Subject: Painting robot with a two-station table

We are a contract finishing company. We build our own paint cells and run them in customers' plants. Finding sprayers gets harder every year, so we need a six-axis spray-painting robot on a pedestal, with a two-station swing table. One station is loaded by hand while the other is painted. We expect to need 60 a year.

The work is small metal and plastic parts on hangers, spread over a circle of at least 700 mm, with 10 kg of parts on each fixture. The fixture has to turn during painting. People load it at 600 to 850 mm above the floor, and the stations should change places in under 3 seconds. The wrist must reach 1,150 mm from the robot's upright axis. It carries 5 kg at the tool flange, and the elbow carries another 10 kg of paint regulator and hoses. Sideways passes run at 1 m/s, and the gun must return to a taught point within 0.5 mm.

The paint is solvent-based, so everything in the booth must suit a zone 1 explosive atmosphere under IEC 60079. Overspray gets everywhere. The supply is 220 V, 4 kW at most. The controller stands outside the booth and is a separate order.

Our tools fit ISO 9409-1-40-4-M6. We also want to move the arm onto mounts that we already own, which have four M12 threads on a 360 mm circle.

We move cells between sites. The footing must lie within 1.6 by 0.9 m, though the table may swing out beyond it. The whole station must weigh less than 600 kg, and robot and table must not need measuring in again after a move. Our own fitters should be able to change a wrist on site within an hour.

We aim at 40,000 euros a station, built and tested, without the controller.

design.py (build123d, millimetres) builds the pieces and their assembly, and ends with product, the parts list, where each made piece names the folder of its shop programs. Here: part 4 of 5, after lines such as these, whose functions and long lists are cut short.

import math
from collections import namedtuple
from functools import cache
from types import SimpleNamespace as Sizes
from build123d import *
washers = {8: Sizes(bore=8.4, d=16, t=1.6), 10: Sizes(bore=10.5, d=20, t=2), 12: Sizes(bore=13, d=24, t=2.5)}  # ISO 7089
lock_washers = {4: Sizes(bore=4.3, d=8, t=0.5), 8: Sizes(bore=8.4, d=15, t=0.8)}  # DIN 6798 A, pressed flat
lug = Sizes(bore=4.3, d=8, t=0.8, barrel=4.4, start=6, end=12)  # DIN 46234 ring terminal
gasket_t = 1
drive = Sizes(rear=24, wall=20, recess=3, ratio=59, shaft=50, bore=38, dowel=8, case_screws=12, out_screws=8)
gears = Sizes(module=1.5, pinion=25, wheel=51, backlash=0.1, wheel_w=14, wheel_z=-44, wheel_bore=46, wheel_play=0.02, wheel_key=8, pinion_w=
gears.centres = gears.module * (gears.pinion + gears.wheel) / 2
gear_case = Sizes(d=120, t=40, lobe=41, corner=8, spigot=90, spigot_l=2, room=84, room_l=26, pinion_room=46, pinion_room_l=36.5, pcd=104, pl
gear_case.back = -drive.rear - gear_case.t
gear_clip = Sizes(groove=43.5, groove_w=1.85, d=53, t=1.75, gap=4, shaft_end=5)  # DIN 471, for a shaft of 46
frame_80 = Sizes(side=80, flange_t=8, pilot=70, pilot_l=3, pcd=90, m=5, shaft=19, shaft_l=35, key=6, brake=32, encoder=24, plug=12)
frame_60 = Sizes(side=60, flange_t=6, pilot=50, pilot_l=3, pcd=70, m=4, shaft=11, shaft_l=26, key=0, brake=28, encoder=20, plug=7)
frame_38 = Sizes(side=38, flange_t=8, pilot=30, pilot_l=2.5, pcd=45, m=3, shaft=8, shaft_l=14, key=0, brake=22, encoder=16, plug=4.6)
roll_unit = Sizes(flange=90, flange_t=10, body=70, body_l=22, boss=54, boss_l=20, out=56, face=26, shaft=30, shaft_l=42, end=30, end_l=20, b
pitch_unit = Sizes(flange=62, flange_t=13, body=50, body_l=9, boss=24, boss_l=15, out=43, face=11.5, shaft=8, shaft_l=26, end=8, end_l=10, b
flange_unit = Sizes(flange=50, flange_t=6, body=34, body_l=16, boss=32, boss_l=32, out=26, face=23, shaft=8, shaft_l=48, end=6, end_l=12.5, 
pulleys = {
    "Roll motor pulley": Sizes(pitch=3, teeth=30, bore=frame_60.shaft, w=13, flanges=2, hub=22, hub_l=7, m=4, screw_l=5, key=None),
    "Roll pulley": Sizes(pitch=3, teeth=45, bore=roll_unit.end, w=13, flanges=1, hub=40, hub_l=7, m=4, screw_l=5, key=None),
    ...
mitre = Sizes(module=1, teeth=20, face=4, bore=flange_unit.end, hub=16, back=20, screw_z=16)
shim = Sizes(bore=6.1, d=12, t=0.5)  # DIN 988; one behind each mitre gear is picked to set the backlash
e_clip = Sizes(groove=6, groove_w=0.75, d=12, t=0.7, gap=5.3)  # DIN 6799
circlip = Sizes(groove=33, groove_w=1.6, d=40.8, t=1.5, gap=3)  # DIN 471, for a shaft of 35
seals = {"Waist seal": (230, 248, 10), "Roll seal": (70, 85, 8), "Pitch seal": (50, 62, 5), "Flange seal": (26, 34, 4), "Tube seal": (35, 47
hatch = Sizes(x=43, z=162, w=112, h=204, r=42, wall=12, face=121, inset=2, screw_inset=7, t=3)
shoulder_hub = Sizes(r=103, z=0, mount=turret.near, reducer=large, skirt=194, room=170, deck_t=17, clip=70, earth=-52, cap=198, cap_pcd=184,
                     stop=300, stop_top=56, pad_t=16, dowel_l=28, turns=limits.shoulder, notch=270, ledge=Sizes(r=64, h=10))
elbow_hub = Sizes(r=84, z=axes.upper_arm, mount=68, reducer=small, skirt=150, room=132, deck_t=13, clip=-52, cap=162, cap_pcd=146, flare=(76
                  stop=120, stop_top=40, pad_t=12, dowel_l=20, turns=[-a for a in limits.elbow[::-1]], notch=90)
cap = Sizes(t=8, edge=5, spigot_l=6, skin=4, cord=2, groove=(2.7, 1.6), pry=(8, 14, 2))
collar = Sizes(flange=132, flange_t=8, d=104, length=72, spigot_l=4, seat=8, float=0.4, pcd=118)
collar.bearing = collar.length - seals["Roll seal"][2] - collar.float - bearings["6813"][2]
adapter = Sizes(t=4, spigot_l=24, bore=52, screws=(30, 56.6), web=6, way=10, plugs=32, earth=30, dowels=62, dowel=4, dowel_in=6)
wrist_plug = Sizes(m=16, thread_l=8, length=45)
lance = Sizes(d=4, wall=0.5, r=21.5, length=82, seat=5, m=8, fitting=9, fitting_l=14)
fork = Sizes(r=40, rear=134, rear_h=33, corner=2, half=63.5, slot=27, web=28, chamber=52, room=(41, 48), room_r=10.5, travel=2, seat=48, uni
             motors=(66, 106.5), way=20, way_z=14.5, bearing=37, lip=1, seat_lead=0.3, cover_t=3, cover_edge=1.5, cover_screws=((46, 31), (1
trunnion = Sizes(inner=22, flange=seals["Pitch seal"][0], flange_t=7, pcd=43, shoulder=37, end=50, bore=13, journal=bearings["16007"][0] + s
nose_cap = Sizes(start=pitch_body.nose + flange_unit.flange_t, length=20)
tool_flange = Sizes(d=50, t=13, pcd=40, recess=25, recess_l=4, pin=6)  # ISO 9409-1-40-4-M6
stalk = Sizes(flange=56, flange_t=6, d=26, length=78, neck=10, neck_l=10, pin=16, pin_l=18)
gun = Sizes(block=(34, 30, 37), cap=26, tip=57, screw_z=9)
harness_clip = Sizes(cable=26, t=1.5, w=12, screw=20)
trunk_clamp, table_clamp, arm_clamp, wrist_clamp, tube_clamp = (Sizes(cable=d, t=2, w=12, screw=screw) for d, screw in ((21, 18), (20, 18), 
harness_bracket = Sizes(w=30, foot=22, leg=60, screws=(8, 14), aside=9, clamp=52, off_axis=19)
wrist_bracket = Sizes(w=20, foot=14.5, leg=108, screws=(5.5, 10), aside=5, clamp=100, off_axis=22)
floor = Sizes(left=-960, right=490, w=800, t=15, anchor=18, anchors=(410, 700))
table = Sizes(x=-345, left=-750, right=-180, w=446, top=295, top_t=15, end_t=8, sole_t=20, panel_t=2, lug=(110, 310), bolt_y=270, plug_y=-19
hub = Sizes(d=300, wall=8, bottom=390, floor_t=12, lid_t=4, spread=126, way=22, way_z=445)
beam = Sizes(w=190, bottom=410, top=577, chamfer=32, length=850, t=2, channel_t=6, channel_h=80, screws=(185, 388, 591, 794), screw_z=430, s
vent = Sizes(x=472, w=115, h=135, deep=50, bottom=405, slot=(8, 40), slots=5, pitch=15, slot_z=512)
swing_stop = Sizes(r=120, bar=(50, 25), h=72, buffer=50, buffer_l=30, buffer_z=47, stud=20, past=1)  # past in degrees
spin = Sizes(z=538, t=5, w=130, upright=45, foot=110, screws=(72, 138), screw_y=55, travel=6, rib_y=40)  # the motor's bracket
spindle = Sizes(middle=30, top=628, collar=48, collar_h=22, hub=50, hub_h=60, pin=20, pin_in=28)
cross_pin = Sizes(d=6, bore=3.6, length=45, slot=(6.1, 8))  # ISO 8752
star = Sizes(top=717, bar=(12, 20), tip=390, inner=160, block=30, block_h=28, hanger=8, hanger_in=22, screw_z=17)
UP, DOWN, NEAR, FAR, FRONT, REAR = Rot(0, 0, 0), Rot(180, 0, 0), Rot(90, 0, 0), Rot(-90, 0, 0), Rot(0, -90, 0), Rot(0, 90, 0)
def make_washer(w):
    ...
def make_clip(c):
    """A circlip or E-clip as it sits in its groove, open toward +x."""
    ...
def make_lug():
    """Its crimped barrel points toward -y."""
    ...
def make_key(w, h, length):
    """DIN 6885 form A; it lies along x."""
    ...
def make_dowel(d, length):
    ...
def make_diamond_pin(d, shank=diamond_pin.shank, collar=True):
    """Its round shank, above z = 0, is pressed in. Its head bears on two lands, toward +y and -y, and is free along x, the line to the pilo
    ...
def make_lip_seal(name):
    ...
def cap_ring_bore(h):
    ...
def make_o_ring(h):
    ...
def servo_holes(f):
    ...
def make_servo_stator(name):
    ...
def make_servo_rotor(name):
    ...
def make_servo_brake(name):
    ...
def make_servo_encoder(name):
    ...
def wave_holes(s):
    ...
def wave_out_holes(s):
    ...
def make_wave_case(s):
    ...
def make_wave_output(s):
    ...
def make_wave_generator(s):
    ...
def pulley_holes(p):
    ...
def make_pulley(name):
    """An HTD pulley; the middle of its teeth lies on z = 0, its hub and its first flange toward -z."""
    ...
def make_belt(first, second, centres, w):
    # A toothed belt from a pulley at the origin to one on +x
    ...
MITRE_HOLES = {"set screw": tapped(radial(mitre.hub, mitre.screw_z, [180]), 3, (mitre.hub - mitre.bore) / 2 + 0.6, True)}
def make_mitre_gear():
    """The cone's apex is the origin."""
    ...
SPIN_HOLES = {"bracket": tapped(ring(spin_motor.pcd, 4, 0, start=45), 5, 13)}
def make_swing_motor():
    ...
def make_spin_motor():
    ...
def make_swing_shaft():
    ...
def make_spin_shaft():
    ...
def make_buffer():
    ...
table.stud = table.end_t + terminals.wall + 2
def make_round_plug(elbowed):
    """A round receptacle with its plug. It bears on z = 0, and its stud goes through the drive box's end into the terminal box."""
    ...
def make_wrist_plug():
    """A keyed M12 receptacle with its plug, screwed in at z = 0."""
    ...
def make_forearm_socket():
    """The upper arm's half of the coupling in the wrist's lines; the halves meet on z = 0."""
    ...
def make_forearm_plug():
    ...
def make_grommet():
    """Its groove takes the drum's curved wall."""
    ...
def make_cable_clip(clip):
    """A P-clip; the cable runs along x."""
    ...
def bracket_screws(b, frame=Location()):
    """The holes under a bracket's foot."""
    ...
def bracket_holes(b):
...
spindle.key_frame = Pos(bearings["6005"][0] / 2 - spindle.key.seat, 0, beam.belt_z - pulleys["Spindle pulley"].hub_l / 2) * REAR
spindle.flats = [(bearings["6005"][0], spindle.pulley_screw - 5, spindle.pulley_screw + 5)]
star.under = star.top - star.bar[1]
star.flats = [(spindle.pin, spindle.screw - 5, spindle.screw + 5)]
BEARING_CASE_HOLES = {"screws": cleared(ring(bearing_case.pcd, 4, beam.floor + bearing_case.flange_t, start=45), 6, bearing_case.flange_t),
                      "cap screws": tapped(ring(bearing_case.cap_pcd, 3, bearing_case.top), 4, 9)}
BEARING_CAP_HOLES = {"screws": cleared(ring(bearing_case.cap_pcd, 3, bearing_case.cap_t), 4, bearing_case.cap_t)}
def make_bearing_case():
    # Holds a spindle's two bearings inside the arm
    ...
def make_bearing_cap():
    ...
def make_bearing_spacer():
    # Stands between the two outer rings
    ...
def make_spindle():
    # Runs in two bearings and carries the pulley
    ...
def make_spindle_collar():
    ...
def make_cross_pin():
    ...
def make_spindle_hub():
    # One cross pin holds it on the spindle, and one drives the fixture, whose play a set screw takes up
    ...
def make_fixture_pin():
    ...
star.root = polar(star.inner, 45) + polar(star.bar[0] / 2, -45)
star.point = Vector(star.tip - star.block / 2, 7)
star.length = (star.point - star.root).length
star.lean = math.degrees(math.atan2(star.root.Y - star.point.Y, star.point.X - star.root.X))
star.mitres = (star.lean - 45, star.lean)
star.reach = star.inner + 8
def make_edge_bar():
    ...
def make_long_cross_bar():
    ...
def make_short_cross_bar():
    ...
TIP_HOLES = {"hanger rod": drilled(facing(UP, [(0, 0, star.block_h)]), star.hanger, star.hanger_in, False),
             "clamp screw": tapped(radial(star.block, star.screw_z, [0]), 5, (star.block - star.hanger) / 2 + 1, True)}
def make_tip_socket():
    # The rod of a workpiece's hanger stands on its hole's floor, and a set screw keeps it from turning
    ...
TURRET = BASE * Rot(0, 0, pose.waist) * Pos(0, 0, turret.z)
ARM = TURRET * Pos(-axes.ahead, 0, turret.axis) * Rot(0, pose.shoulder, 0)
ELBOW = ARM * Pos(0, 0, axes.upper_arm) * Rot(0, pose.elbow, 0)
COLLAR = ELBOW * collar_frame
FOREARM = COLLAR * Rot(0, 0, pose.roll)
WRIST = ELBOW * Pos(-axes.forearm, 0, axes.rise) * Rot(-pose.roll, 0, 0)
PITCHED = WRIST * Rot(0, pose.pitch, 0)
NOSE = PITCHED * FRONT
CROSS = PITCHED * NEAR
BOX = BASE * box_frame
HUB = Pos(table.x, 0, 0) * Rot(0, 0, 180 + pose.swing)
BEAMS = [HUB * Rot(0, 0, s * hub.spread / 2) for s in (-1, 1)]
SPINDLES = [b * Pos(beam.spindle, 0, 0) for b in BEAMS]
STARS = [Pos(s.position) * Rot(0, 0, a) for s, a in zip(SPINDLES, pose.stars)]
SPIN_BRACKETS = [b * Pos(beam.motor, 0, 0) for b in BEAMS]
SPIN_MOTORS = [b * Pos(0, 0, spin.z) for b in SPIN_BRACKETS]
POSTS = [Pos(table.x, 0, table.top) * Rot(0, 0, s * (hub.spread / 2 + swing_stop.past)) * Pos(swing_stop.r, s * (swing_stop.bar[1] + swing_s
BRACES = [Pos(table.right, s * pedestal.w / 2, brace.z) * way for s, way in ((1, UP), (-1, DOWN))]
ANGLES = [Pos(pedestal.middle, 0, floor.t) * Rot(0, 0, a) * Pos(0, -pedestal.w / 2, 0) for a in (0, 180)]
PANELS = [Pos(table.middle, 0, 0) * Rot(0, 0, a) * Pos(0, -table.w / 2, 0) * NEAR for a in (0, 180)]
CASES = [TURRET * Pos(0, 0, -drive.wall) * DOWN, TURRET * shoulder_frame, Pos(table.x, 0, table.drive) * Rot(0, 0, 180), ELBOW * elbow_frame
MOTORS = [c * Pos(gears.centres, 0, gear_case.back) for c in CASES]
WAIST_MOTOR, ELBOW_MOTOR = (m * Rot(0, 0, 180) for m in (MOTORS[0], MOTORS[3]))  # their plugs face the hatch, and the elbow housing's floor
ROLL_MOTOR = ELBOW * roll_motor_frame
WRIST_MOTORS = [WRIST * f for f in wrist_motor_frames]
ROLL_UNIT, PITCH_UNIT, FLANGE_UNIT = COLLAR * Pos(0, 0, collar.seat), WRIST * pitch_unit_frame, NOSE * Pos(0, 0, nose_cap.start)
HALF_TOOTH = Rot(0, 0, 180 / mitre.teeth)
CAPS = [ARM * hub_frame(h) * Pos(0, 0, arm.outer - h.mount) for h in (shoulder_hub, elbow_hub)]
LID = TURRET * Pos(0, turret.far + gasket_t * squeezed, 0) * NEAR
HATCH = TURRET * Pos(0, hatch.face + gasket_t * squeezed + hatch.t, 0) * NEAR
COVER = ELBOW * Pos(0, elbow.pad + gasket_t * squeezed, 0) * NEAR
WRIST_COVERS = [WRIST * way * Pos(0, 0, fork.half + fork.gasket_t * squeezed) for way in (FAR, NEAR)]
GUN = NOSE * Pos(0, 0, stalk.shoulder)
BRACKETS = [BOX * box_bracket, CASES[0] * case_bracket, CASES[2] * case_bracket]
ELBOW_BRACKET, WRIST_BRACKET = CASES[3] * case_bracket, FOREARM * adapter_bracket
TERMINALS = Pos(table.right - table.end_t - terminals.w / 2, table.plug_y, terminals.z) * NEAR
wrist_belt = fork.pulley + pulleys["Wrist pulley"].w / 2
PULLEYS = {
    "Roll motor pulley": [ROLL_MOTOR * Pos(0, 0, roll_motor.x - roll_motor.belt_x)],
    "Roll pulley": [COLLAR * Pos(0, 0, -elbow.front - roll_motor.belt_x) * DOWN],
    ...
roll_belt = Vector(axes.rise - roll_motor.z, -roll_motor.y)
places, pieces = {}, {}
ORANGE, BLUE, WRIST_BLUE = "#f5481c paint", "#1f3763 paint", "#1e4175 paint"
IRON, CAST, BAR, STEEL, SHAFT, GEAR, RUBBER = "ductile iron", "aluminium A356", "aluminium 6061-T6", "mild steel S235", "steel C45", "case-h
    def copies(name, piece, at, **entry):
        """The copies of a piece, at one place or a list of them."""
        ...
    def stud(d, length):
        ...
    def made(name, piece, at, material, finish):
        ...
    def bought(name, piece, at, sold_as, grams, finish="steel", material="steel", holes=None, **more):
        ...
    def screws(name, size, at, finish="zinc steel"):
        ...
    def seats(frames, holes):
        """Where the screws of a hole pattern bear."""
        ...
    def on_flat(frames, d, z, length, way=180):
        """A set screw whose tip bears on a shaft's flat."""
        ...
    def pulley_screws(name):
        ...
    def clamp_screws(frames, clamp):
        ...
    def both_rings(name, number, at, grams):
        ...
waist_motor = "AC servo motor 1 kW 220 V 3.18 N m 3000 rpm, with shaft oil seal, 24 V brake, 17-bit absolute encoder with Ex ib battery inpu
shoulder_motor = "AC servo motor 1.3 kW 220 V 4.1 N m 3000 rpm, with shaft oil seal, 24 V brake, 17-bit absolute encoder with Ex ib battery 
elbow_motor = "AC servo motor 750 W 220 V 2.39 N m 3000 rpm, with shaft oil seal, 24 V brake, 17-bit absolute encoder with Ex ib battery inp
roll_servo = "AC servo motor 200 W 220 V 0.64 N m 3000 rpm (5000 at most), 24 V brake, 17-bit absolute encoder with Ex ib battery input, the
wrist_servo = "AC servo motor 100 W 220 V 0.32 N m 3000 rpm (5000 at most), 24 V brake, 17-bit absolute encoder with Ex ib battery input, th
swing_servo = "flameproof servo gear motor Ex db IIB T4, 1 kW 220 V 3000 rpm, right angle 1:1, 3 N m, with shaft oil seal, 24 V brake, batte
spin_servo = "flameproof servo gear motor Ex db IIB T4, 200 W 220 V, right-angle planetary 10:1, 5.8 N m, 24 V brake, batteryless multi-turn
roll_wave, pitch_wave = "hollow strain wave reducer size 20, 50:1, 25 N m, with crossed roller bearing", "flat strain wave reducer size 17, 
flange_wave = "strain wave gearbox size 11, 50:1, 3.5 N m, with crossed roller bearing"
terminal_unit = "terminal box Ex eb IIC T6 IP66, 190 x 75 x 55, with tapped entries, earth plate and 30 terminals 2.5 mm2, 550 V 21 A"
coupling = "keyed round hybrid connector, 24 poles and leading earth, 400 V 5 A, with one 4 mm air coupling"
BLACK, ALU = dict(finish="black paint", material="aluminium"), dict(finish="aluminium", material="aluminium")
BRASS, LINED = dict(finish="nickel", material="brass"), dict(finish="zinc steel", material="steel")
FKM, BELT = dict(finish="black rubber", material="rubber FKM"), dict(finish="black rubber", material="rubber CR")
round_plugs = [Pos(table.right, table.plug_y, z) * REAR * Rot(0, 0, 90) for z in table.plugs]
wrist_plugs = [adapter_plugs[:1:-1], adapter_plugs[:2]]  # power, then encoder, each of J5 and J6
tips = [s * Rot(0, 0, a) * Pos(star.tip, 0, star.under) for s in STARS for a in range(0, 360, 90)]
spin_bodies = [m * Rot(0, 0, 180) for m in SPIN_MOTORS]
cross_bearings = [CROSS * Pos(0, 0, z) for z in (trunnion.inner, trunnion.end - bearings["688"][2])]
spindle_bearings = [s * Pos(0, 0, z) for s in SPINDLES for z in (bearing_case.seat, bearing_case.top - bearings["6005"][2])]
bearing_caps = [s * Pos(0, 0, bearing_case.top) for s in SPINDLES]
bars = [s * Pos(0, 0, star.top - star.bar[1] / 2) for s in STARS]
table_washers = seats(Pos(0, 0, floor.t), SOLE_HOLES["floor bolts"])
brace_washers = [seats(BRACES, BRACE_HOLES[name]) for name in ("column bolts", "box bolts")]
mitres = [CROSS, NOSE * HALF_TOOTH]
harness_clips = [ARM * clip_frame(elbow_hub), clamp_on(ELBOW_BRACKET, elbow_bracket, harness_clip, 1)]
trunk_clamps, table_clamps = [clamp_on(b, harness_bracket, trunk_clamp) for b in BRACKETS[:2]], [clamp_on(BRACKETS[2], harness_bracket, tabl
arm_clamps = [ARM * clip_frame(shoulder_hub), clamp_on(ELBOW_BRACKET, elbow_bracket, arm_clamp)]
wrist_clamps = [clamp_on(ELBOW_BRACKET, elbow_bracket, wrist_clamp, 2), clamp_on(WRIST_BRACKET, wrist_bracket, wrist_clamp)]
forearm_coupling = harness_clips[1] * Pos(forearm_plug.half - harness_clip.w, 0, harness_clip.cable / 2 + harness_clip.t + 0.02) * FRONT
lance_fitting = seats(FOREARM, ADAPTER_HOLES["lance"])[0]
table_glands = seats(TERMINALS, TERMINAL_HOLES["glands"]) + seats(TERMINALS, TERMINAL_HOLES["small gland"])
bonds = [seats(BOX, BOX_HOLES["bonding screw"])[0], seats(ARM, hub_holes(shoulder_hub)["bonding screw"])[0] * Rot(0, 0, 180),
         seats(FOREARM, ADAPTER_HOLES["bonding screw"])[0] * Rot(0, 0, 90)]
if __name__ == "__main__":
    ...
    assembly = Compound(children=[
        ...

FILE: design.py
        *made("Centre gear", make_centre_gear(), CASES, GEAR, "steel"),  # Centre gear
        *bought("Gear circlip", make_clip(gear_clip), [c * Pos(0, 0, gears.wheel_z - gear_clip.t) for c in CASES], "circlip DIN 471 46x1.75", 8, "blackened steel", "spring steel", flexible=True),  # Gear circlip
        *made("Pinion", make_pinion(), [c * Pos(gears.centres, 0, 0) for c in CASES], GEAR, "steel"),  # Pinion
        *screws("Pinion screw", "ISO4026 M5x6", on_flat([c * Pos(gears.centres, 0, 0) for c in CASES], frame_80.shaft, gears.pinion_z + gears.hub_l / 2, 6)),  # Pinion screw
        *made("Gear case", make_gear_case(), CASES, BAR, "aluminium"),  # Gear case
        *made("Cable tube", make_cable_tube(), [c * Pos(0, 0, gear_case.back) for c in CASES], "stainless steel 304", "stainless steel"),  # Cable tube
        *screws("Gear case screw", "ISO4762 M5x50", seats(CASES, GEAR_CASE_HOLES["reducer screws"])),  # Gear case screw
        *screws("Grease plug", "ISO4026 M8x8", seats(CASES, GEAR_CASE_HOLES["grease plugs"])),  # Grease plug
        *screws("Motor screw", "ISO4762 M5x16", seats(MOTORS, servo_holes(frame_80)["flange"])),  # Motor screw
        *bought("Waist stator", make_servo_stator("Waist"), WAIST_MOTOR, waist_motor, 1900, **BLACK),  # Waist stator
        *bought("Waist rotor", make_servo_rotor("Waist"), MOTORS[0], waist_motor, 900),  # Waist rotor
        *bought("Waist brake", make_servo_brake("Waist"), WAIST_MOTOR, waist_motor, 750, **ALU),  # Waist brake
        *bought("Waist encoder", make_servo_encoder("Waist"), WAIST_MOTOR, waist_motor, 150, "black plastic", "PA6"),  # Waist encoder
        *bought("Shoulder stator", make_servo_stator("Shoulder"), MOTORS[1], shoulder_motor, 2300, **BLACK),  # Shoulder stator
        *bought("Shoulder rotor", make_servo_rotor("Shoulder"), MOTORS[1], shoulder_motor, 1100),  # Shoulder rotor
        *bought("Shoulder brake", make_servo_brake("Shoulder"), MOTORS[1], shoulder_motor, 750, **ALU),  # Shoulder brake
        *bought("Shoulder encoder", make_servo_encoder("Shoulder"), MOTORS[1], shoulder_motor, 150, "black plastic", "PA6"),  # Shoulder encoder
        *bought("Servo stator", make_servo_stator("Elbow"), ELBOW_MOTOR, elbow_motor, 1500, **BLACK),  # Servo stator
        *bought("Servo rotor", make_servo_rotor("Elbow"), MOTORS[3], elbow_motor, 750),  # Servo rotor
        *bought("Servo brake", make_servo_brake("Elbow"), ELBOW_MOTOR, elbow_motor, 700, **ALU),  # Servo brake
        *bought("Servo encoder", make_servo_encoder("Elbow"), ELBOW_MOTOR, elbow_motor, 150, "black plastic", "PA6"),  # Servo encoder
        *bought("Swing motor", make_swing_motor(), MOTORS[2], swing_servo, 9000, **BLACK),  # Swing motor
        *bought("Swing motor shaft", make_swing_shaft(), MOTORS[2], swing_servo, 150),  # Swing motor shaft

        *made("Waist plate", make_waist_plate(), TURRET, SHAFT, "chrome"),  # Waist plate
        *screws("Turret screw", "ISO4762 M8x35", seats(TURRET, WAIST_PLATE_HOLES["turret screws"])),  # Turret screw
        *made("Turret", make_turret(), TURRET, IRON, ORANGE),  # Turret
        *screws("Port plug", "ISO7380 M6x8", seats(TURRET, TURRET_HOLES["purge test ports"]), ORANGE),  # Port plug
        *made("Hatch gasket", make_hatch_gasket(), HATCH * Pos(0, 0, hatch.t - 0.1 * gasket_t), RUBBER, "black rubber"),  # Hatch gasket
        *made("Waist hatch", make_waist_hatch(), HATCH, BAR, ORANGE),  # Waist hatch
        *screws("Hatch screw", "ISO7380 M4x10", seats(HATCH, hatch_holes(hatch.t)["screws"]), ORANGE),  # Hatch screw
        *made("Shoulder gasket", make_shoulder_gasket(), LID * Pos(0, 0, -0.1 * gasket_t), RUBBER, "black rubber"),  # Shoulder gasket
        *made("Shoulder lid", make_shoulder_lid(), LID, BAR, ORANGE),  # Shoulder lid
        *screws("Lid screw", "ISO4762 M5x20", seats(LID, LID_HOLES["screws"])),  # Lid screw
        *made("Upper arm", make_upper_arm(), ARM, CAST, ORANGE),  # Upper arm

        *bought("Harness clip", make_cable_clip(harness_clip), harness_clips, "cable clamp, P-clip for 26 mm", 5, "black plastic", "PA6"),  # Harness clip
        *screws("Harness clip screw", "ISO7380 M4x8", clamp_screws(arm_clamps[0], arm_clamp) + clamp_screws(harness_clips[0], harness_clip) + clamp_screws(BOX * exhaust_clamp, tube_clamp)),  # Harness clip screw
        *made("Harness bracket", make_harness_bracket(), BRACKETS, STEEL, "zinc steel"),  # Harness bracket
        *made("Elbow bracket", make_elbow_bracket(), ELBOW_BRACKET, STEEL, "zinc steel"),  # Elbow bracket
        *made("Wrist bracket", make_wrist_bracket(), WRIST_BRACKET, STEEL, "zinc steel"),  # Wrist bracket
        *screws("Bracket screw", "ISO4762 M4x10", [p * DOWN for p in bracket_screws(harness_bracket, BRACKETS[0])] + seats([*BRACKETS[1:], ELBOW_BRACKET], bracket_holes(harness_bracket)["foot"]) + seats(WRIST_BRACKET, bracket_holes(wrist_bracket)["foot"])),  # Bracket screw
        *bought("Trunk clamp", make_cable_clip(trunk_clamp), trunk_clamps, "cable clamp, rubber-lined P-clip DIN 3016 for 21 mm", 10, **LINED),  # Trunk clamp
        *bought("Table clamp", make_cable_clip(table_clamp), table_clamps, "cable clamp, rubber-lined P-clip DIN 3016 for 20 mm", 10, **LINED),  # Table clamp
        *bought("Arm clamp", make_cable_clip(arm_clamp), arm_clamps, "cable clamp, rubber-lined P-clip DIN 3016 for 16 mm", 8, **LINED),  # Arm clamp
        *bought("Wrist clamp", make_cable_clip(wrist_clamp), wrist_clamps, "cable clamp, rubber-lined P-clip DIN 3016 for 11 mm", 6, **LINED),  # Wrist clamp
        *bought("Tube clamp", make_cable_clip(tube_clamp), BOX * exhaust_clamp, "cable clamp, rubber-lined P-clip DIN 3016 for 8 mm", 5, **LINED),  # Tube clamp
        *screws("Clamp screw", "ISO7380 M4x6", clamp_screws(trunk_clamps, trunk_clamp) + clamp_screws(table_clamps, table_clamp) + clamp_screws(arm_clamps[1], arm_clamp) + clamp_screws(harness_clips[1], harness_clip) + clamp_screws(wrist_clamps, wrist_clamp)),  # Clamp screw
        *bought("Forearm socket", make_forearm_socket(), forearm_coupling, coupling, 45, **BRASS),  # Forearm socket
        *bought("Forearm plug", make_forearm_plug(), forearm_coupling, coupling, 50, **BRASS),  # Forearm plug
        *bought("Earth lug", make_lug(), bonds, "crimp ring terminal M4 for 1.5 mm2 earth wire", 1, "nickel", "copper"),  # Earth lug
        *bought("Lock washer", make_washer(lock_washers[4]), [b * Pos(0, 0, lug.t) for b in bonds], "toothed lock washer DIN 6798 A 4.3", 0.1, "zinc steel"),  # Lock washer
        *screws("Bonding screw", "ISO4762 M4x8", [b * Pos(0, 0, lug.t + lock_washers[4].t) for b in bonds]),  # Bonding screw
        *made("Shoulder cap", make_shoulder_cap(), CAPS[0], BAR, ORANGE),  # Shoulder cap
        *made("Elbow cap", make_elbow_cap(), CAPS[1], BAR, ORANGE),  # Elbow cap
        *copies("Shoulder ring", make_o_ring(shoulder_hub), CAPS[0] * Pos(0, 0, -cap.spigot_l / 2), bought=f"ORING {cap_ring_bore(shoulder_hub):g}x{cap.cord}"),  # Shoulder ring
        *copies("Elbow ring", make_o_ring(elbow_hub), CAPS[1] * Pos(0, 0, -cap.spigot_l / 2), bought=f"ORING {cap_ring_bore(elbow_hub):g}x{cap.cord}"),  # Elbow ring
        *screws("Cap screw", "ISO10642 M4x16", seats(CAPS[0], cap_holes(shoulder_hub)["screws"]) + seats(CAPS[1], cap_holes(elbow_hub)["screws"]), ORANGE),  # Cap screw

        *made("Elbow housing", make_elbow_housing(), ELBOW, CAST, ORANGE),  # Elbow housing
        *made("Elbow gasket", make_elbow_gasket(), COVER * Pos(0, 0, -0.1 * gasket_t), RUBBER, "black rubber"),  # Elbow gasket
        *made("Elbow cover", make_elbow_cover(), COVER, CAST, ORANGE),  # Elbow cover
        *screws("Cover screw", "ISO4762 M4x12", seats(COVER, COVER_HOLES["screws"])),  # Cover screw
        *made("Roll bracket", make_roll_bracket(), ELBOW, STEEL, "zinc steel"),  # Roll bracket
        *screws("Roll bracket screw", "ISO4762 M5x16", seats(ELBOW, ROLL_BRACKET_HOLES["housing screws"])),  # Roll bracket screw
        *bought("Roll stator", make_servo_stator("Roll"), ROLL_MOTOR, roll_servo, 600, **BLACK),  # Roll stator
        *bought("Roll rotor", make_servo_rotor("Roll"), ROLL_MOTOR, roll_servo, 270),  # Roll rotor
        *bought("Roll brake", make_servo_brake("Roll"), ROLL_MOTOR, roll_servo, 350, **ALU),  # Roll brake
        *bought("Roll encoder", make_servo_encoder("Roll"), ROLL_MOTOR, roll_servo, 80, "black plastic", "PA6"),  # Roll encoder
        *screws("Roll motor screw", "ISO4762 M4x10", seats(ROLL_MOTOR, servo_holes(frame_60)["flange"])),  # Roll motor screw
        *bought("Roll motor pulley", make_pulley("Roll motor pulley"), PULLEYS["Roll motor pulley"], "HTD 3M pulley, 30 teeth", 22, holes=pulley_holes(pulleys["Roll motor pulley"]), **ALU),  # Roll motor pulley
        *bought("Roll pulley", make_pulley("Roll pulley"), PULLEYS["Roll pulley"], "HTD 3M pulley, 45 teeth, one flange", 34, holes=pulley_holes(pulleys["Roll pulley"]), **ALU),  # Roll pulley
        *screws("Roll pulley screw", "ISO4026 M4x5", pulley_screws("Roll motor pulley") + pulley_screws("Roll pulley")),  # Roll pulley screw
        *bought("Roll belt", make_belt("Roll motor pulley", "Roll pulley", roll_belt.length, 9), PULLEYS["Roll motor pulley"][0] * Rot(0, 0, math.degrees(math.atan2(roll_belt.Y, roll_belt.X))), "timing belt HTD 237-3M-9", 6, **BELT),  # Roll belt
        *made("Collar", make_collar(), COLLAR, BAR, ORANGE),  # Collar
        *screws("Collar screw", "ISO4762 M5x16", seats(COLLAR, COLLAR_HOLES["housing screws"]), ORANGE),  # Collar screw
        *bought("Roll circular spline", make_wave_case(roll_unit), ROLL_UNIT, roll_wave, 700),  # Roll circular spline
        *bought("Roll flexspline", make_wave_output(roll_unit), FOREARM * Pos(0, 0, collar.seat), roll_wave, 280, holes=wave_out_holes(roll_unit)),  # Roll flexspline
        *bought("Roll wave generator", make_wave_generator(roll_unit), ROLL_UNIT, roll_wave, 380),  # Roll wave generator
        *screws("Roll unit screw", "ISO4762 M4x20", seats(ROLL_UNIT, wave_holes(roll_unit)["case"])),  # Roll unit screw
        *bought(**both_rings("Roll bearing outer", "6813", COLLAR * Pos(0, 0, collar.bearing), 80)),  # Roll bearing outer
        *bought(**both_rings("Roll bearing inner", "6813", COLLAR * Pos(0, 0, collar.bearing), 50)),  # Roll bearing inner
        *bought("Roll seal", make_lip_seal("Roll seal"), COLLAR * Pos(0, 0, collar.length - seals["Roll seal"][2]), "lip seal 70x85x8 FKM", 25, **FKM),  # Roll seal
        *made("Forearm hub", make_forearm_hub(), FOREARM, "aluminium 7075-T6", "aluminium"),  # Forearm hub
        *screws("Forearm hub screw", "ISO4762 M5x16", seats(FOREARM, FORE_HUB_HOLES["reducer screws"])),  # Forearm hub screw
        *made("Roll cable tube", make_roll_cable_tube(), FOREARM, "stainless steel 304", "stainless steel"),  # Roll cable tube
        *made("Forearm tube", make_forearm_tube(), FOREARM, BAR, ORANGE),  # Forearm tube
        *screws("Tube screw", "ISO10642 M5x12", seats(FOREARM, TUBE_HOLES["screws"]), ORANGE),  # Tube screw

        *made("Wrist adapter", make_wrist_adapter(), FOREARM, BAR, WRIST_BLUE),  # Wrist adapter
        *screws("Adapter screw", "ISO4762 M4x30", seats(FOREARM, ADAPTER_HOLES["fork screws"])),  # Adapter screw
        *copies("Adapter dowel", make_dowel(adapter.dowel, 2 * adapter.dowel_in), seats(FOREARM * Pos(0, 0, -adapter.dowel_in), ADAPTER_HOLES["dowel"]), bought="ISO2338 4x12"),  # Adapter dowel
        *bought("Adapter diamond pin", make_diamond_pin(adapter.dowel, adapter.dowel_in), FOREARM * ADAPTER_HOLES["diamond pin"].places[0] * Rot(0, 0, 90) * DOWN, "hardened diamond locating pin 4x11 with collar, shank p6, head f6", 1.1),  # Adapter diamond pin
        *bought("Wrist motor plug", make_wrist_plug(), wrist_plugs[0], "keyed round connector M12, receptacle M16 x 1.5 with plug, 6 poles, 630 V 8 A", 30, "nickel", "brass", threads=stud(wrist_plug.m, wrist_plug.thread_l)),  # Wrist motor plug
        *bought("Wrist encoder plug", make_wrist_plug(), wrist_plugs[1], "keyed round connector M12, receptacle M16 x 1.5 with plug, 8 poles, 30 V 2 A", 30, "nickel", "brass", threads=stud(wrist_plug.m, wrist_plug.thread_l)),  # Wrist encoder plug
        *bought("Lance fitting", make_lance_fitting(), lance_fitting, "push-in air fitting M8 for 4 mm tube, with round body and a socket in its stud", 6, threads=stud(lance.m, adapter.web), **BRASS),  # Lance fitting
        *made("Purge lance", make_purge_lance(), lance_fitting * Pos(0, 0, lance.seat - adapter.web) * DOWN, "stainless steel 304", "stainless steel"),  # Purge lance
        *made("Wrist fork", make_wrist_fork(), WRIST, BAR, WRIST_BLUE),  # Wrist fork
        *made("Wrist gasket", make_wrist_gasket(), [c * Pos(0, 0, -0.9 * fork.gasket_t) for c in WRIST_COVERS], RUBBER, "black rubber"),  # Wrist gasket
        *made("Wrist cover", make_wrist_cover(), WRIST_COVERS, BAR, WRIST_BLUE),  # Wrist cover
        *screws("Wrist cover screw", "ISO10642 M3x10", seats(WRIST_COVERS, WRIST_COVER_HOLES["screws"]), WRIST_BLUE),  # Wrist cover screw
        *bought("Wrist stator", make_servo_stator("Wrist"), WRIST_MOTORS, wrist_servo, 300, holes=servo_holes(frame_38), **BLACK),  # Wrist stator
        *bought("Wrist rotor", make_servo_rotor("Wrist"), WRIST_MOTORS, wrist_servo, 100),  # Wrist rotor
        *bought("Wrist brake", make_servo_brake("Wrist"), WRIST_MOTORS, wrist_servo, 170, **ALU),  # Wrist brake
        *bought("Wrist encoder", make_servo_encoder("Wrist"), WRIST_MOTORS, wrist_servo, 30, "black plastic", "PA6"),  # Wrist encoder
        *screws("Wrist motor screw", "ISO4762 M3x10", seats(WRIST, WRIST_MOTOR_HOLES["screws"])),  # Wrist motor screw
        *bought("Wrist pulley", make_pulley("Wrist pulley"), PULLEYS["Wrist pulley"], "HTD 3M pulley, 20 teeth", 6, holes=pulley_holes(pulleys["Wrist pulley"]), **ALU),  # Wrist pulley
        *bought("Wrist input pulley", make_pulley("Wrist input pulley"), PULLEYS["Wrist input pulley"], "HTD 3M pulley, 20 teeth, one flange", 5, holes=pulley_holes(pulleys["Wrist input pulley"]), **ALU),  # Wrist input pulley
        *screws("Wrist pulley screw", "ISO4026 M3x4", pulley_screws("Wrist pulley") + pulley_screws("Wrist input pulley")),  # Wrist pulley screw
        *bought("Pitch belt", make_belt("Wrist pulley", "Wrist input pulley", fork.motors[0], 6), WRIST * FAR * Pos(0, 0, wrist_belt), "timing belt HTD 192-3M-6", 3, **BELT),  # Pitch belt
        *bought("Flange belt", make_belt("Wrist pulley", "Wrist input pulley", fork.motors[1], 6), WRIST * NEAR * Pos(0, 0, wrist_belt), "timing belt HTD 273-3M-6", 4, **BELT),  # Flange belt
        *bought("Pitch circular spline", make_wave_case(pitch_unit), PITCH_UNIT, pitch_wave, 280),  # Pitch circular spline
        *bought("Pitch flexspline", make_wave_output(pitch_unit), PITCHED * pitch_unit_frame, pitch_wave, 115, holes=wave_out_holes(pitch_unit)),  # Pitch flexspline
        *bought("Pitch wave generator", make_wave_generator(pitch_unit), PITCH_UNIT, pitch_wave, 65),  # Pitch wave generator
        *screws("Pitch case screw", "ISO4762 M3x20", seats(PITCH_UNIT, wave_holes(pitch_unit)["case"])),  # Pitch case screw
        *screws("Pitch unit screw", "ISO4762 M3x12", seats(PITCHED, PITCH_BODY_HOLES["reducer screws"])),  # Pitch unit screw
        *made("Pitch body", make_pitch_body(), PITCHED, BAR, WRIST_BLUE),  # Pitch body
        *made("Trunnion", make_trunnion(), CROSS, SHAFT, "nickel"),  # Trunnion
        *screws("Trunnion screw", "ISO4762 M3x16", seats(CROSS, TRUNNION_HOLES["screws"])),  # Trunnion screw
        *bought("Pitch seal", make_lip_seal("Pitch seal"), WRIST * NEAR * Pos(0, 0, fork.slot + fork.lip + seals["Pitch seal"][2]) * DOWN, "lip seal 50x62x5 FKM", 8, **FKM),  # Pitch seal
        *bought(**both_rings("Pitch bearing outer", "16007", WRIST * NEAR * Pos(0, 0, fork.bearing), 70)),  # Pitch bearing outer
        *bought(**both_rings("Pitch bearing inner", "16007", WRIST * NEAR * Pos(0, 0, fork.bearing), 40)),  # Pitch bearing inner
        *bought("Trunnion circlip", make_clip(circlip), CROSS * Pos(0, 0, trunnion.groove), "circlip DIN 471 35x1.5", 4, "blackened steel", "spring steel", flexible=True),  # Trunnion circlip
        *made("Cross shaft", make_cross_shaft(), CROSS, SHAFT, "steel"),  # Cross shaft
        *copies("Cross shaft clip", make_clip(e_clip), CROSS * Pos(0, 0, cross_shaft.groove), bought="DIN6799 6"),  # Cross shaft clip
        *bought(**both_rings("Cross bearing outer", "688", cross_bearings, 2.5)),  # Cross bearing outer
        *bought(**both_rings("Cross bearing inner", "688", cross_bearings, 1.5)),  # Cross bearing inner
        *bought("Mitre gear", make_mitre_gear(), mitres, "case-hardened mitre gear, module 1, 20 teeth", 18, holes=MITRE_HOLES),  # Mitre gear
        *bought("Mitre shim", make_washer(shim), [m * Pos(0, 0, mitre.back) for m in mitres], "shim washer DIN 988 6x12x0.5", 0.3),  # Mitre shim
        *screws("Mitre screw", "ISO4026 M3x5", on_flat(mitres, mitre.bore, mitre.screw_z, 5)),  # Mitre screw
        *bought("Flange circular spline", make_wave_case(flange_unit), FLANGE_UNIT, flange_wave, 170, WRIST_BLUE),  # Flange circular spline
        *bought("Flange flexspline", make_wave_output(flange_unit), FLANGE_UNIT, flange_wave, 50, holes=wave_out_holes(flange_unit)),  # Flange flexspline
        *bought("Flange wave generator", make_wave_generator(flange_unit), FLANGE_UNIT * HALF_TOOTH, flange_wave, 40),  # Flange wave generator
        *made("Nose cap", make_nose_cap(), NOSE, BAR, WRIST_BLUE),  # Nose cap
        *bought("Flange seal", make_lip_seal("Flange seal"), NOSE * Pos(0, 0, nose_cap.end - seals["Flange seal"][2]), "lip seal 26x34x4 FKM", 2, **FKM),  # Flange seal
        *screws("Nose screw", "ISO4762 M3x25", seats(NOSE, NOSE_CAP_HOLES["screws"])),  # Nose screw
        *made("Tool flange", make_tool_flange(), NOSE, SHAFT, "nickel"),  # Tool flange
        *screws("Flange screw", "ISO4762 M3x10", seats(NOSE, TOOL_FLANGE_HOLES["reducer screws"])),  # Flange screw
        *bought("Tool pin", make_diamond_pin(tool_flange.pin, stalk.flange_t), seats(NOSE, TOOL_FLANGE_HOLES["pin"]), "hardened diamond locating pin 6x11 with collar, shank p6, head f6", 2.3),  # Tool pin
        *made("Gun stalk", make_gun_stalk(), NOSE, BAR, WRIST_BLUE),  # Gun stalk
        *screws("Stalk screw", "ISO4762 M6x16", seats(NOSE, STALK_HOLES["screws"])),  # Stalk screw
        *bought("Spray gun", make_gun(), GUN, "automatic air spray gun", 380, "nickel", "brass", GUN_HOLES),  # Spray gun
        *screws("Gun screw", "ISO4026 M6x8", on_flat([GUN], stalk.pin, gun.screw_z, 8, 90)),  # Gun screw

        *made("Table sole", make_table_sole(), Pos(0, 0, floor.t), STEEL, BLUE),  # Table sole
        *screws("Table bolt", "ISO4017 M12x35", [p * Pos(0, 0, washers[12].t) for p in table_washers]),  # Table bolt
        *made("Brace", make_brace(), BRACES, STEEL, BLUE),  # Brace
        *copies("Brace washer", make_washer(washers[12]), brace_washers[0], bought="ISO7089 M12", finish="zinc steel"),  # Brace washer
        *screws("Brace bolt", "ISO4017 M12x25", [p * Pos(0, 0, washers[12].t) for p in brace_washers[0]]),  # Brace bolt
        *copies("Brace foot washer", make_washer(washers[8]), brace_washers[1], bought="ISO7089 M8", finish="zinc steel"),  # Brace foot washer
        *screws("Brace foot bolt", "ISO4017 M8x20", [p * Pos(0, 0, washers[8].t) for p in brace_washers[1]]),  # Brace foot bolt
        *made("Table end", make_table_end(), Pos(table.left, 0, 0) * Plane.YZ.location, STEEL, BLUE),  # Table end
        *made("Plug end", make_plug_end(), Pos(table.right - table.end_t, 0, 0) * Plane.YZ.location, STEEL, BLUE),  # Plug end
        *made("Table top", make_table_top(), Pos(0, 0, table.under), STEEL, BLUE),  # Table top
        *made("Buffer post", make_buffer_post(), POSTS, STEEL, BLUE),  # Buffer post
        *bought("Swing buffer", make_buffer(), seats(POSTS, POST_HOLES["buffer"]), "polyurethane stop buffer 50 x 30, 90 Shore A, with M8 stud", 100, "black rubber", "TPU", threads=stud(8, swing_stop.stud)),  # Swing buffer
        *made("Table panel", make_table_panel(), PANELS, STEEL, BLUE),  # Table panel
        *screws("Panel screw", "ISO7380 M4x8", seats(PANELS, PANEL_HOLES["screws"]), BLUE),  # Panel screw
        *bought("Spindle plug", make_round_plug(False), round_plugs[0], "flameproof round connector M20 x 1.5 with straight plug, keyed in position 1, 15 poles, 250 V 5 A", 110, "chrome", "brass", threads=stud(20, table.stud)),  # Spindle plug
        *bought("Swing plug", make_round_plug(False), round_plugs[1], "flameproof round connector M20 x 1.5 with straight plug, keyed in position 2, 7 poles, 250 V 15 A", 110, "chrome", "brass", threads=stud(20, table.stud)),  # Swing plug
        *bought("Elbow plug", make_round_plug(True), round_plugs[2], "flameproof round connector M20 x 1.5 with elbow plug, keyed in position 3, 8 poles, 60 V 2 A", 130, "chrome", "brass", threads=stud(20, table.stud)),  # Elbow plug
        *bought("Terminal box", make_terminal_box(), TERMINALS, terminal_unit, 540, "light grey paint", "aluminium", TERMINAL_HOLES),  # Terminal box
        *bought("Terminal lid", make_terminal_lid(), TERMINALS, "lid with gasket for terminal box Ex eb 190 x 75", 200, "light grey paint", "aluminium"),  # Terminal lid
        *screws("Terminal lid screw", "ISO4762 M4x16", seats(TERMINALS, TERMINAL_LID_HOLES["screws"])),  # Terminal lid screw
        *bought("Power gland", make_air_part(26, 24, 8, 10.1, 20), table_glands[:3], "cable gland Ex eb M20 x 1.5 for 7 to 12 mm", 45, threads=stud(20, 8), **BRASS),  # Power gland
        *bought("Signal gland", make_air_part(22, 22, 8, 7.1, 16), table_glands[3], "cable gland Ex eb M16 x 1.5 for 5 to 9 mm", 30, threads=stud(16, 8), **BRASS),  # Signal gland
        *made("Swing neck", make_swing_neck(), HUB, BAR, BLUE),  # Swing neck
        *made("Hub floor", make_hub_floor(), HUB * Pos(0, 0, hub.bottom), STEEL, BLUE),  # Hub floor
        *made("Swing lug", make_swing_lug(), HUB * Pos(-swing_stop.r, 0, hub.bottom - swing_stop.h), STEEL, BLUE),  # Swing lug
        *screws("Hub bolt", "ISO4762 M10x120", seats(HUB * Pos(0, 0, hub.bottom), HUB_FLOOR_HOLES["bolts"])),  # Hub bolt
        *made("Hub drum", make_hub_drum(), HUB, STEEL, BLUE),  # Hub drum
        *made("Hub lid", make_hub_lid(), HUB * Pos(0, 0, hub.top), STEEL, BLUE),  # Hub lid
        *screws("Hub lid screw", "ISO10642 M4x10", seats(HUB * Pos(0, 0, hub.top), HUB_LID_HOLES["screws"]), BLUE),  # Hub lid screw
        *made("Beam channel", make_beam_channel(), BEAMS, STEEL, BLUE),  # Beam channel
        *made("Left beam cover", make_left_beam_cover(), BEAMS[0], STEEL, BLUE),  # Left beam cover
        *made("Right beam cover", make_right_beam_cover(), BEAMS[1], STEEL, BLUE),  # Right beam cover
        *made("Beam end", make_beam_end(), [b * Pos(beam.length - beam.t, 0, 0) * Plane.YZ.location for b in BEAMS], STEEL, BLUE),  # Beam end
        *made("Vent box", make_vent_box(), [b * Pos(vent.x, 0, vent.bottom) * Rot(0, 0, a) * Pos(0, beam.w / 2 + vent.deep, 0) * NEAR for b, a in zip(BEAMS, (0, 180))], STEEL, BLUE),  # Vent box
        *made("Spindle collar", make_spindle_collar(), [s * Pos(0, 0, beam.top) for s in SPINDLES], STEEL, BLUE),  # Spindle collar
        *screws("Beam screw", "ISO7380 M4x8", seats(BEAMS, BEAM_COVER_HOLES["screws"]), BLUE),  # Beam screw
        *bought("Grommet", make_grommet(), seats(HUB, DRUM_HOLES["cable ways"]), "rubber grommet for a 22 mm hole and 10 mm cable", 5, **BELT),  # Grommet
        *made("Spin bracket", make_spin_bracket(), SPIN_BRACKETS, STEEL, "zinc steel"),  # Spin bracket
        *made("Spin rib", make_spin_rib(), [b * Pos(0, s * spin.rib_y + spin.t / 2, 0) * NEAR for b in SPIN_BRACKETS for s in (-1, 1)], STEEL, "zinc steel"),  # Spin rib
        *screws("Spin bracket screw", "ISO4762 M6x12", seats(SPIN_BRACKETS, SPIN_BRACKET_HOLES["channel screws"])),  # Spin bracket screw
        *bought("Spin motor", make_spin_motor(), spin_bodies, spin_servo, 5400, holes=SPIN_HOLES, **BLACK),  # Spin motor
        *bought("Spin motor shaft", make_spin_shaft(), SPIN_MOTORS, spin_servo, 100),  # Spin motor shaft
        *screws("Spin motor screw", "ISO4762 M5x16", seats(SPIN_BRACKETS, SPIN_BRACKET_HOLES["motor screws"])),  # Spin motor screw
        *bought("Spin motor pulley", make_pulley("Spin motor pulley"), PULLEYS["Spin motor pulley"], "HTD 5M pulley, 20 teeth, with keyway", 36, holes=pulley_holes(pulleys["Spin motor pulley"]), **ALU),  # Spin motor pulley
        *screws("Spin pulley screw", "ISO4026 M4x6", pulley_screws("Spin motor pulley")),  # Spin pulley screw
        *bought("Spindle pulley", make_pulley("Spindle pulley"), PULLEYS["Spindle pulley"], "HTD 5M pulley, 60 teeth, one flange, with keyway", 330, holes=pulley_holes(pulleys["Spindle pulley"]), **ALU),  # Spindle pulley
        *screws("Spindle pulley screw", "ISO4026 M4x10", pulley_screws("Spindle pulley")),  # Spindle pulley screw
        *bought("Spin belt", make_belt("Spin motor pulley", "Spindle pulley", beam.belt, 15), PULLEYS["Spin motor pulley"], "antistatic timing belt HTD 780-5M-15", 45, **BELT),  # Spin belt
        *made("Bearing case", make_bearing_case(), SPINDLES, BAR, "aluminium"),  # Bearing case
        *screws("Bearing case screw", "ISO4762 M6x16", seats(SPINDLES, BEARING_CASE_HOLES["screws"])),  # Bearing case screw
        *bought(**both_rings("Spindle bearing outer", "6005", spindle_bearings, 55)),  # Spindle bearing outer
        *bought(**both_rings("Spindle bearing inner", "6005", spindle_bearings, 25)),  # Spindle bearing inner

        *made("Bearing spacer", make_bearing_spacer(), SPINDLES, BAR, "aluminium"),  # Bearing spacer
        *made("Bearing cap", make_bearing_cap(), bearing_caps, STEEL, "zinc steel"),  # Bearing cap
        *screws("Bearing cap screw", "ISO4762 M4x10", seats(bearing_caps, BEARING_CAP_HOLES["screws"])),  # Bearing cap screw
        *made("Spindle", make_spindle(), STARS, SHAFT, "steel"),  # Spindle
        *bought("Spindle key", make_key(spindle.key.w, spindle.key.h, spindle.key.length), [s * spindle.key_frame for s in STARS], "parallel key DIN 6885 A 8x7x22", 9),  # Spindle key
        *made("Spindle hub", make_spindle_hub(), STARS, BAR, "aluminium"),  # Spindle hub
        *bought("Cross pin", make_cross_pin(), [s * Pos(-cross_pin.length / 2, 0, z) * REAR for s in STARS for z in spindle.cross_pins], "spring pin ISO 8752 6x45", 6, material="spring steel"),  # Cross pin
        *screws("Spindle hub screw", "ISO4026 M8x12", on_flat(STARS, spindle.pin, spindle.screw, 12, 90)),  # Spindle hub screw
        *made("Fixture pin", make_fixture_pin(), STARS, "structural steel S355", BLUE),  # Fixture pin
        *made("Long cross bar", make_long_cross_bar(), [b * Rot(0, 0, 45) for b in bars], STEEL, BLUE),  # Long cross bar
        *made("Short cross bar", make_short_cross_bar(), [b * Rot(0, 0, a) * Pos((star.reach + star.bar[0] / 2) / 2, 0, 0) for b in bars for a in (135, 315)], STEEL, BLUE),  # Short cross bar
        *made("Edge bar", make_edge_bar(), [b * Rot(0, 0, a) * way * Pos(star.root) * Rot(0, 0, -star.lean) for b in bars for a in range(0, 360, 90) for way in (DOWN, UP)], STEEL, BLUE),  # Edge bar
        *made("Tip socket", make_tip_socket(), tips, STEEL, BLUE),  # Tip socket
        *screws("Hanger screw", "ISO4026 M5x10", seats(tips, TIP_HOLES["clamp screw"]), "blackened steel"),  # Hanger screw
    ])

    # ------------------------------------------------------------ bodies, joins and order of assembly
    bodies, joins = {"frame": []}, []

    def on(body, name, share=0, of=1):
        """The copies of a piece, or one of its equal shares, which move with this body."""
        count = len(places[name]) // of
        names = [f"{name}-{share * count + k + 1}" for k in range(count)]
        bodies.setdefault(body, []).extend(names)
        return names

    def place_of(copy):
        name, _, number = copy.rpartition("-")
        return places[name][int(number) - 1]

    def point(frame, *p):
        return [round(v, 3) for v in (frame * Pos(*p)).position]

    def way(frame, direction=(0, 0, 1)):
        return [round(v, 6) for v in ((frame * Pos(*direction)).position - frame.position).normalized()]

    def put(names, frame=Location(), direction=(0, 0, 1), travel=80):
        return [{"put": names, "from": way(frame, direction), "travel": travel}]

    def drive_in(names, travel=60):
        """Screws and pins go in along their own axes; those that point alike, in one step."""
        steps = {}
        for name in names:
            steps.setdefault(tuple(round(v, 3) + 0 for v in way(place_of(name))), []).append(name)
        return [step for same in steps.values() for step in put(same, place_of(same[0]), travel=travel)]

    def first(names):
        return [{"put": names}]

    def group(name, steps, frame=Location(), direction=(0, 0, 1), travel=150):
        return [{"group": name, "steps": steps}] + put([f"@{name}"], frame, direction, travel)

    def wound(names):
        # The belts are endless: each is laid round its motor's pulley, slid on over the open side of the driven one, and tensioned in the motor's slots
        return [{"put": names, "in_place": "wound"}]

    def join(kind, *pairs):
        joins.extend([a, b, kind] for a, b in pairs)

    BACK, X, Y = (0, 0, -1), (1, 0, 0), (0, 1, 0)
    MAIN = [("waist", "turret", "frame", "Waist"), ("shoulder", "turret", "upper arm", "Shoulder"), ("swing", "frame", "swing hub", "Swing"), ("elbow", "elbow housing", "upper arm", "Servo")]

    def servo(stem, carrier, rotor, share=0, of=1):
        if stem == "Swing":
            return on(carrier, "Swing motor") + on(rotor, "Swing motor shaft")
        return [*on(carrier, f"{stem} stator", share, of), *on(rotor, f"{stem} rotor", share, of), *on(carrier, f"{stem} brake", share, of), *on(carrier, f"{stem} encoder", share, of)]

    def reducer(k):
        joint, carrier, link = MAIN[k][:3]
        size, share, of = ("Small", 0, 1) if k == 3 else ("Large", k, 3)
        unit = on(carrier, f"{size} reducer case", share, of) + on(link, f"{size} reducer output", share, of) + on(f"{joint} input", f"{size} reducer input", share, of)
        wheel, clip = on(f"{joint} input", "Centre gear", k, 4), on(f"{joint} input", "Gear circlip", k, 4)
        seal = on(link, "Tube seal", k, 4)
        join("press", (*seal, unit[1]))
        join("snap", (*clip, unit[2]))
        return first(unit) + put(wheel, CASES[k], BACK, 30) + put(clip, CASES[k], BACK, 15) + drive_in(seal, 30)

    def shank_first(pins, travel=30):
        return put(pins, place_of(pins[0]), BACK, travel)

    def pinned(name, *reducers):
        """A link gets its diamond pins on the press, before it meets a reducer, so that no force goes through the reducer's bearings."""
        body = MAIN[reducers[0]][2]
        link, pins = on(body, name), [pin for k in reducers for pin in on(body, "Output dowel", k, 4)]
        join("press", *[(pin, *link) for pin in pins])
        return first(link) + shank_first(pins)

    def padded(name, block, its_pads, direction=(0, 0, 1)):
        join("glue", *[(each, *block) for each in its_pads])
        return group(name, first(block) + [step for each in its_pads for step in put([each], place_of(each), direction, 10)], place_of(block[0]), travel=60)

    def hub_stop_on(case, body, name):
        dowel, diamond = on(body, f"{name} stop dowel"), on(body, f"{name} stop diamond pin")
        join("press", (*dowel, case), (*diamond, case))
        return drive_in(dowel, 30) + shank_first(diamond) + padded(f"{name.lower()} stop", on(body, f"{name} stop"), on(body, f"{name} stop pad"), Y) + drive_in(on(body, f"{name} stop screw"), 80)

    def clamped(body, clamp, screw):
        """A clamp and its screw, which is given by its share of the brackets' clamp screws."""
        return drive_in(clamp, 30) + drive_in(on(body, "Clamp screw", screw, len(places["Clamp screw"])), 15)

    def bracket_on(body, k, clamp, direction=(0, 0, 1), travel=80):
        steps = first(on(body, "Harness bracket", k, len(BRACKETS))) + clamped(body, clamp, k)
        return group(f"harness bracket {k + 1}", steps, BRACKETS[k], direction, travel) + drive_in(on(body, "Bracket screw", k, 5), travel)

    def drive_head(k, reach=200):
        """Gear case and cable tube, then the motor with its pinion, from behind the reducer."""
        joint, carrier, _, stem = MAIN[k]
        case, sleeve = on(carrier, "Gear case", k, 4), on(carrier, "Cable tube", k, 4)
        join("glue", (*sleeve, *case))
        return (group(f"{joint} gear case", first(case) + put(sleeve, CASES[k], BACK, 110) + drive_in(on(carrier, "Grease plug", k, 4), 20), CASES[k], BACK, reach + 60)
                + drive_in(on(carrier, "Gear case screw", k, 4), reach + 50)
                + group(f"{joint} motor", first(servo(stem, carrier, f"{joint} rotor")) + put(on(f"{joint} rotor", "Pinion", k, 4), CASES[k], travel=40)
                        + drive_in(on(f"{joint} rotor", "Pinion screw", k, 4), 20), CASES[k], BACK, reach)
                + drive_in(on(carrier, "Motor screw", k, 4), reach))

    def bond(body, k, travel):
        return [step for name in ("Earth lug", "Lock washer", "Bonding screw") for step in drive_in(on(body, name, k, len(bonds)), travel)]

    def pulley(body, name, screw, share=0, of=1, screw_share=None, screw_of=None):
        wheel = on(body, name, share, of)
        return put(wheel, place_of(wheel[0]), travel=110 if name == "Spindle pulley" else 35) + drive_in(
            on(body, screw, share if screw_share is None else screw_share, screw_of or of), 25)

    def bearing(name, housing_body, shaft_body, shaft, share=0, of=1):
        outer, inner = on(housing_body, f"{name} outer", share, of), on(shaft_body, f"{name} inner", share, of)
        join("press", (*inner, shaft))
        return outer + inner

    # All welds are MAG fillet or corner welds; each weldment is painted or plated afterwards. Pedestal, drive box and swing frame are stress relieved, and then get their seats.
    # The upper arm and the elbow housing are cast in A356-T6.
    # Set screws and the screws of moving links go in with thread locker; those of the reducers and stops are class 12.9, and on the upper arm they have hardened washers.
    # Sealant closes the through holes, and lies under the foot, the reducers, gear cases and motor flanges; the ball bearings are sealed (2RS)
    join("weld", *[(f"Jack block-{k}", "Floor plate-1") for k in (1, 2)],
         *[(f"Pedestal side-{k}", f"Pedestal {other}-1") for k in (1, 2) for other in ("front", "back", "top")], ("Pedestal back-1", "Pedestal top-1"), ("Pedestal front-1", "Pedestal top-1"),
         *[(f"Gusset-{k + 1}", f"Foot angle-{k // 2 + 1}") for k in range(4)],
         *[(end, other) for end in ("Table end-1", "Plug end-1") for other in ("Table sole-1", "Table top-1")],
         ("Buffer post-1", "Table top-1"), ("Buffer post-2", "Table top-1"), ("Swing lug-1", "Hub floor-1"),
         ("Hub drum-1", "Hub floor-1"), ("Beam channel-1", "Hub drum-1"), ("Beam channel-2", "Hub drum-1"),
         *[(f"Spin rib-{k + 1}", f"Spin bracket-{k // 2 + 1}") for k in range(4)])
    join("press", ("Foot dowel-1", "Pedestal top-1"), ("Foot diamond pin-1", "Pedestal top-1"), ("Waist seal-1", "Seal ring-1"), ("Roll seal-1", "Collar-1"), ("Pitch seal-1", "Wrist fork-1"), ("Flange seal-1", "Nose cap-1"),
         ("Adapter dowel-1", "Wrist adapter-1"), ("Adapter diamond pin-1", "Wrist adapter-1"), ("Tool pin-1", "Gun stalk-1"),
         *[(f"Cross pin-{k + 1}", f"Spindle hub-{k // 2 + 1}") for k in range(4)], ("Cross pin-1", "Spindle-1"), ("Cross pin-3", "Spindle-2"))
    join("glue", ("Roll cable tube-1", "Forearm hub-1"), ("Purge lance-1", "Lance fitting-1"))
    join("snap", ("Grommet-1", "Hub drum-1"), ("Grommet-2", "Hub drum-1"), ("Trunnion circlip-1", "Trunnion-1"), ("Cross shaft clip-1", "Cross shaft-1"))
    join("clamp", ("Harness clip-2", "Forearm socket-1"), *[(f"Locking lever-{k + 1}", f"{other}-{k // 2 + 1}") for k in range(6) for other in ("Socket", "Plug")])

    stand = first(on("frame", "Floor plate")) + put(on("frame", "Jack block"))
    stand += group("pedestal", first(on("frame", "Pedestal side", 0, 2)) + put(on("frame", "Pedestal front"), direction=Y) + put(on("frame", "Pedestal back"), direction=Y)
                   + put(on("frame", "Pedestal side", 1, 2), direction=Y) + put(on("frame", "Pedestal top")))
    for k in range(2):
        stand += group(f"foot bracket {k + 1}", first(on("frame", "Foot angle", k, 2)) + put(on("frame", "Gusset", k, 2), ANGLES[k], (0, -1, 1)), ANGLES[k], (0, -1, 0))
    stand += drive_in(on("frame", "Washer", 0, 3) + on("frame", "Washer", 1, 3), 30) + drive_in(on("frame", "Pedestal bolt"), 35) + drive_in(on("frame", "Foot dowel"), 30) + shank_first(on("frame", "Foot diamond pin"))

    swing = [{"group": "drive box", "steps": first(on("frame", "Table sole")) + put(on("frame", "Table end") + on("frame", "Plug end")) + put(on("frame", "Table top"))
                  + put(on("frame", "Buffer post")) + drive_in(on("frame", "Swing buffer"), 25)
                  + group("swing reducer", reducer(2), CASES[2], BACK, 300) + drive_in(on("frame", "Swing case screw"), 280) + drive_head(2, 220)
                  + bracket_on("frame", 2, on("frame", "Table clamp"), travel=200)
                  + group("terminal box", first(on("frame", "Terminal box")) + drive_in(on("frame", "Power gland") + on("frame", "Signal gland"), 15), TERMINALS)
                  + drive_in(on("frame", "Spindle plug") + on("frame", "Swing plug") + on("frame", "Elbow plug"), 20)
                  + put(on("frame", "Terminal lid"), TERMINALS, travel=20) + drive_in(on("frame", "Terminal lid screw"), 25)},
             {"put": ["@drive box"], "path": [[0, 0, 60], [0, -750, 0]]}]
    swing += drive_in(on("frame", "Jack screw")) + drive_in(on("frame", "Washer", 2, 3), 30) + drive_in(on("frame", "Table bolt"), 50)
    swing += put(on("frame", "Brace")) + drive_in(on("frame", "Brace washer"), 30) + drive_in(on("frame", "Brace bolt"), 35)
    # What holds the braces' feet comes in over the braces and down between them
    swing += [{"put": on("frame", name), "path": [[40, 0, 0], [0, 0, 120], [0, 400, 0]]} for name in ("Brace foot washer", "Brace foot bolt")]
    for k in range(2):
        swing += put(on("frame", "Table panel", k, 2), PANELS[k], travel=20) + drive_in(on("frame", "Panel screw", k, 2), 15)
    swing += group("swing neck", pinned("Swing neck", 2), travel=80)
    swing += group("swing frame", first(on("swing hub", "Hub floor")) + put(on("swing hub", "Swing lug"), direction=BACK) + put(on("swing hub", "Hub drum"))
                   + [s for k in range(2) for s in put(on("swing hub", "Beam channel", k, 2), BEAMS[k], X)])
    swing += drive_in(on("swing hub", "Hub bolt"), 320) + drive_in(on("swing hub", "Grommet"), 20)
    for k, name in enumerate(("left", "right")):
        shaft, motor = f"{name} fixture", f"{name} spin shaft"
        rings = [bearing("Spindle bearing", "swing hub", shaft, f"Spindle-{k + 1}", 2 * k + i, 4) for i in range(2)]
        swing += put(on("swing hub", "Bearing case", k, 2), travel=120) + drive_in(on("swing hub", "Bearing case screw", k, 2), 130)
        swing += group(f"{name} spindle", first(on(shaft, "Spindle", k, 2)) + put(rings[0], direction=BACK, travel=30)
                       + put(on("swing hub", "Bearing spacer", k, 2), travel=200) + put(rings[1], travel=130))
        swing += put(on("swing hub", "Bearing cap", k, 2), travel=110) + drive_in(on("swing hub", "Bearing cap screw", k, 2), 110)
        swing += drive_in(on(shaft, "Spindle key", k, 2), 15) + pulley(shaft, "Spindle pulley", "Spindle pulley screw", k, 2)
        swing += group(f"{name} spin drive", first(on("swing hub", "Spin bracket", k, 2)) + put(on("swing hub", "Spin rib", k, 2), BEAMS[k], (1, 0, 1))
                       + put(on("swing hub", "Spin motor", k, 2) + on(motor, "Spin motor shaft", k, 2), direction=BACK, travel=50)
                       + drive_in(on("swing hub", "Spin motor screw", k, 2), 40) + pulley(motor, "Spin motor pulley", "Spin pulley screw", k, 2))
        swing += drive_in(on("swing hub", "Spin bracket screw", k, 2), 160) + wound(on("swing hub", "Spin belt", k, 2))
        cover, end, hood_box, boss = on("swing hub", f"{name.capitalize()} beam cover"), on("swing hub", "Beam end", k, 2), on("swing hub", "Vent box", k, 2), on("swing hub", "Spindle collar", k, 2)
        join("weld", (*end, *cover), (*hood_box, *cover), (*boss, *cover))
        swing += group(f"{name} cover", first(cover) + put(end, BEAMS[k], X) + put(hood_box, place_of(hood_box[0]), BACK) + put(boss), travel=230) + drive_in(on("swing hub", "Beam screw", k, 2), 15)
        long_bar, shorts, edges, blocks, pin = (on(shaft, piece, k, 2) for piece in ("Long cross bar", "Short cross bar", "Edge bar", "Tip socket", "Fixture pin"))
        crossing = [shorts[1], long_bar[0], long_bar[0], shorts[0], shorts[0], long_bar[0], long_bar[0], shorts[1]]
        join("weld", *[(part, *long_bar) for part in shorts + pin], *zip(edges, crossing), *[(edge, blocks[i // 2]) for i, edge in enumerate(edges)])
        swing += put(on(shaft, "Spindle hub", k, 2), travel=40) + drive_in(on(shaft, "Cross pin", k, 2))
        swing += group(f"{name} fixture", first(long_bar) + put(shorts) + put(edges) + put(blocks) + put(pin, direction=BACK) + drive_in(on(shaft, "Hanger screw", k, 2), 15), travel=50)
        swing += drive_in(on(shaft, "Spindle hub screw", k, 2), 25)
    swing += put(on("swing hub", "Hub lid"), travel=40) + drive_in(on("swing hub", "Hub lid screw"), 20)

    case_screws = on("turret", "Large case screw")
    column = pinned("Base", 0) + padded("deck stop", on("frame", "Waist stop", 0, 2), on("frame", "Stop pad")) + drive_in(on("frame", "Stop screw", 0, 2), 90)
    column += group("seal ring", first(on("frame", "Seal ring")) + put(on("frame", "Waist seal"), direction=BACK, travel=20), travel=30) + drive_in(on("frame", "Seal ring screw"), 40)
    column += group("turret", first(on("turret", "Waist plate")) + group("waist reducer", reducer(0), CASES[0]) + drive_in(case_screws[:drive.case_screws]) + drive_head(0, 60)
                    + bracket_on("turret", 1, on("turret", "Trunk clamp", 1, 2))
                    + put(on("turret", "Turret"), travel=220) + drive_in(on("turret", "Turret screw"), 80) + drive_in(on("turret", "Waist stop", 1, 2), 50) + drive_in(on("turret", "Stop screw", 1, 2))
                    + drive_in(on("turret", "Port plug"), 15))
    column += drive_in(on("frame", "Large output screw"), 240) + drive_in(on("frame", "Earth washer"), 25) + drive_in(on("frame", "Earth screw"), 25)
    column += drive_in(on("frame", "Pressure switch") + on("frame", "Purge throttle"), 30)
    column += put(on("frame", "Box gasket"), BOX) + put(on("frame", "Connector box"), BOX) + drive_in(on("frame", "Box screw"), 130) + bond("frame", 0, 130)
    column += put(on("frame", "Battery board"), BOX, travel=110) + drive_in(on("frame", "Board screw"), 110)
    column += bracket_on("frame", 0, on("frame", "Trunk clamp", 0, 2), BACK, 160) + drive_in(on("frame", "Tube clamp"), 110) + drive_in(on("frame", "Harness clip screw", 2, 3), 110)
    column += drive_in(on("frame", "Purge inlet"), 20)
    column += group("switch hood", first(on("frame", "Switch hood")) + drive_in(on("frame", "Purge vent") + on("frame", "Switch socket"), 15), travel=50) + drive_in(on("frame", "Hood screw"), 90)
    robot = group("column", column) + drive_in(on("frame", "Foot bolt"))
    robot += group("shoulder reducer", reducer(1), CASES[1]) + drive_in(case_screws[drive.case_screws:])
    robot += hub_stop_on("Large reducer case-2", "turret", "Shoulder") + drive_head(1)
    robot += group("upper arm", pinned("Upper arm", 1, 3), CASES[1], travel=80) + drive_in(on("upper arm", "Shoulder washer"), 80) + drive_in(on("upper arm", "Shoulder output screw"), 80)

    roll_unit_parts = on("elbow housing", "Roll circular spline") + on("forearm", "Roll flexspline") + on("roll input", "Roll wave generator")
    roll_axis = first(on("elbow housing", "Collar")) + put(roll_unit_parts, COLLAR, BACK) + drive_in(on("elbow housing", "Roll unit screw")) + pulley("roll input", "Roll pulley", "Roll pulley screw", screw_share=1, screw_of=2)
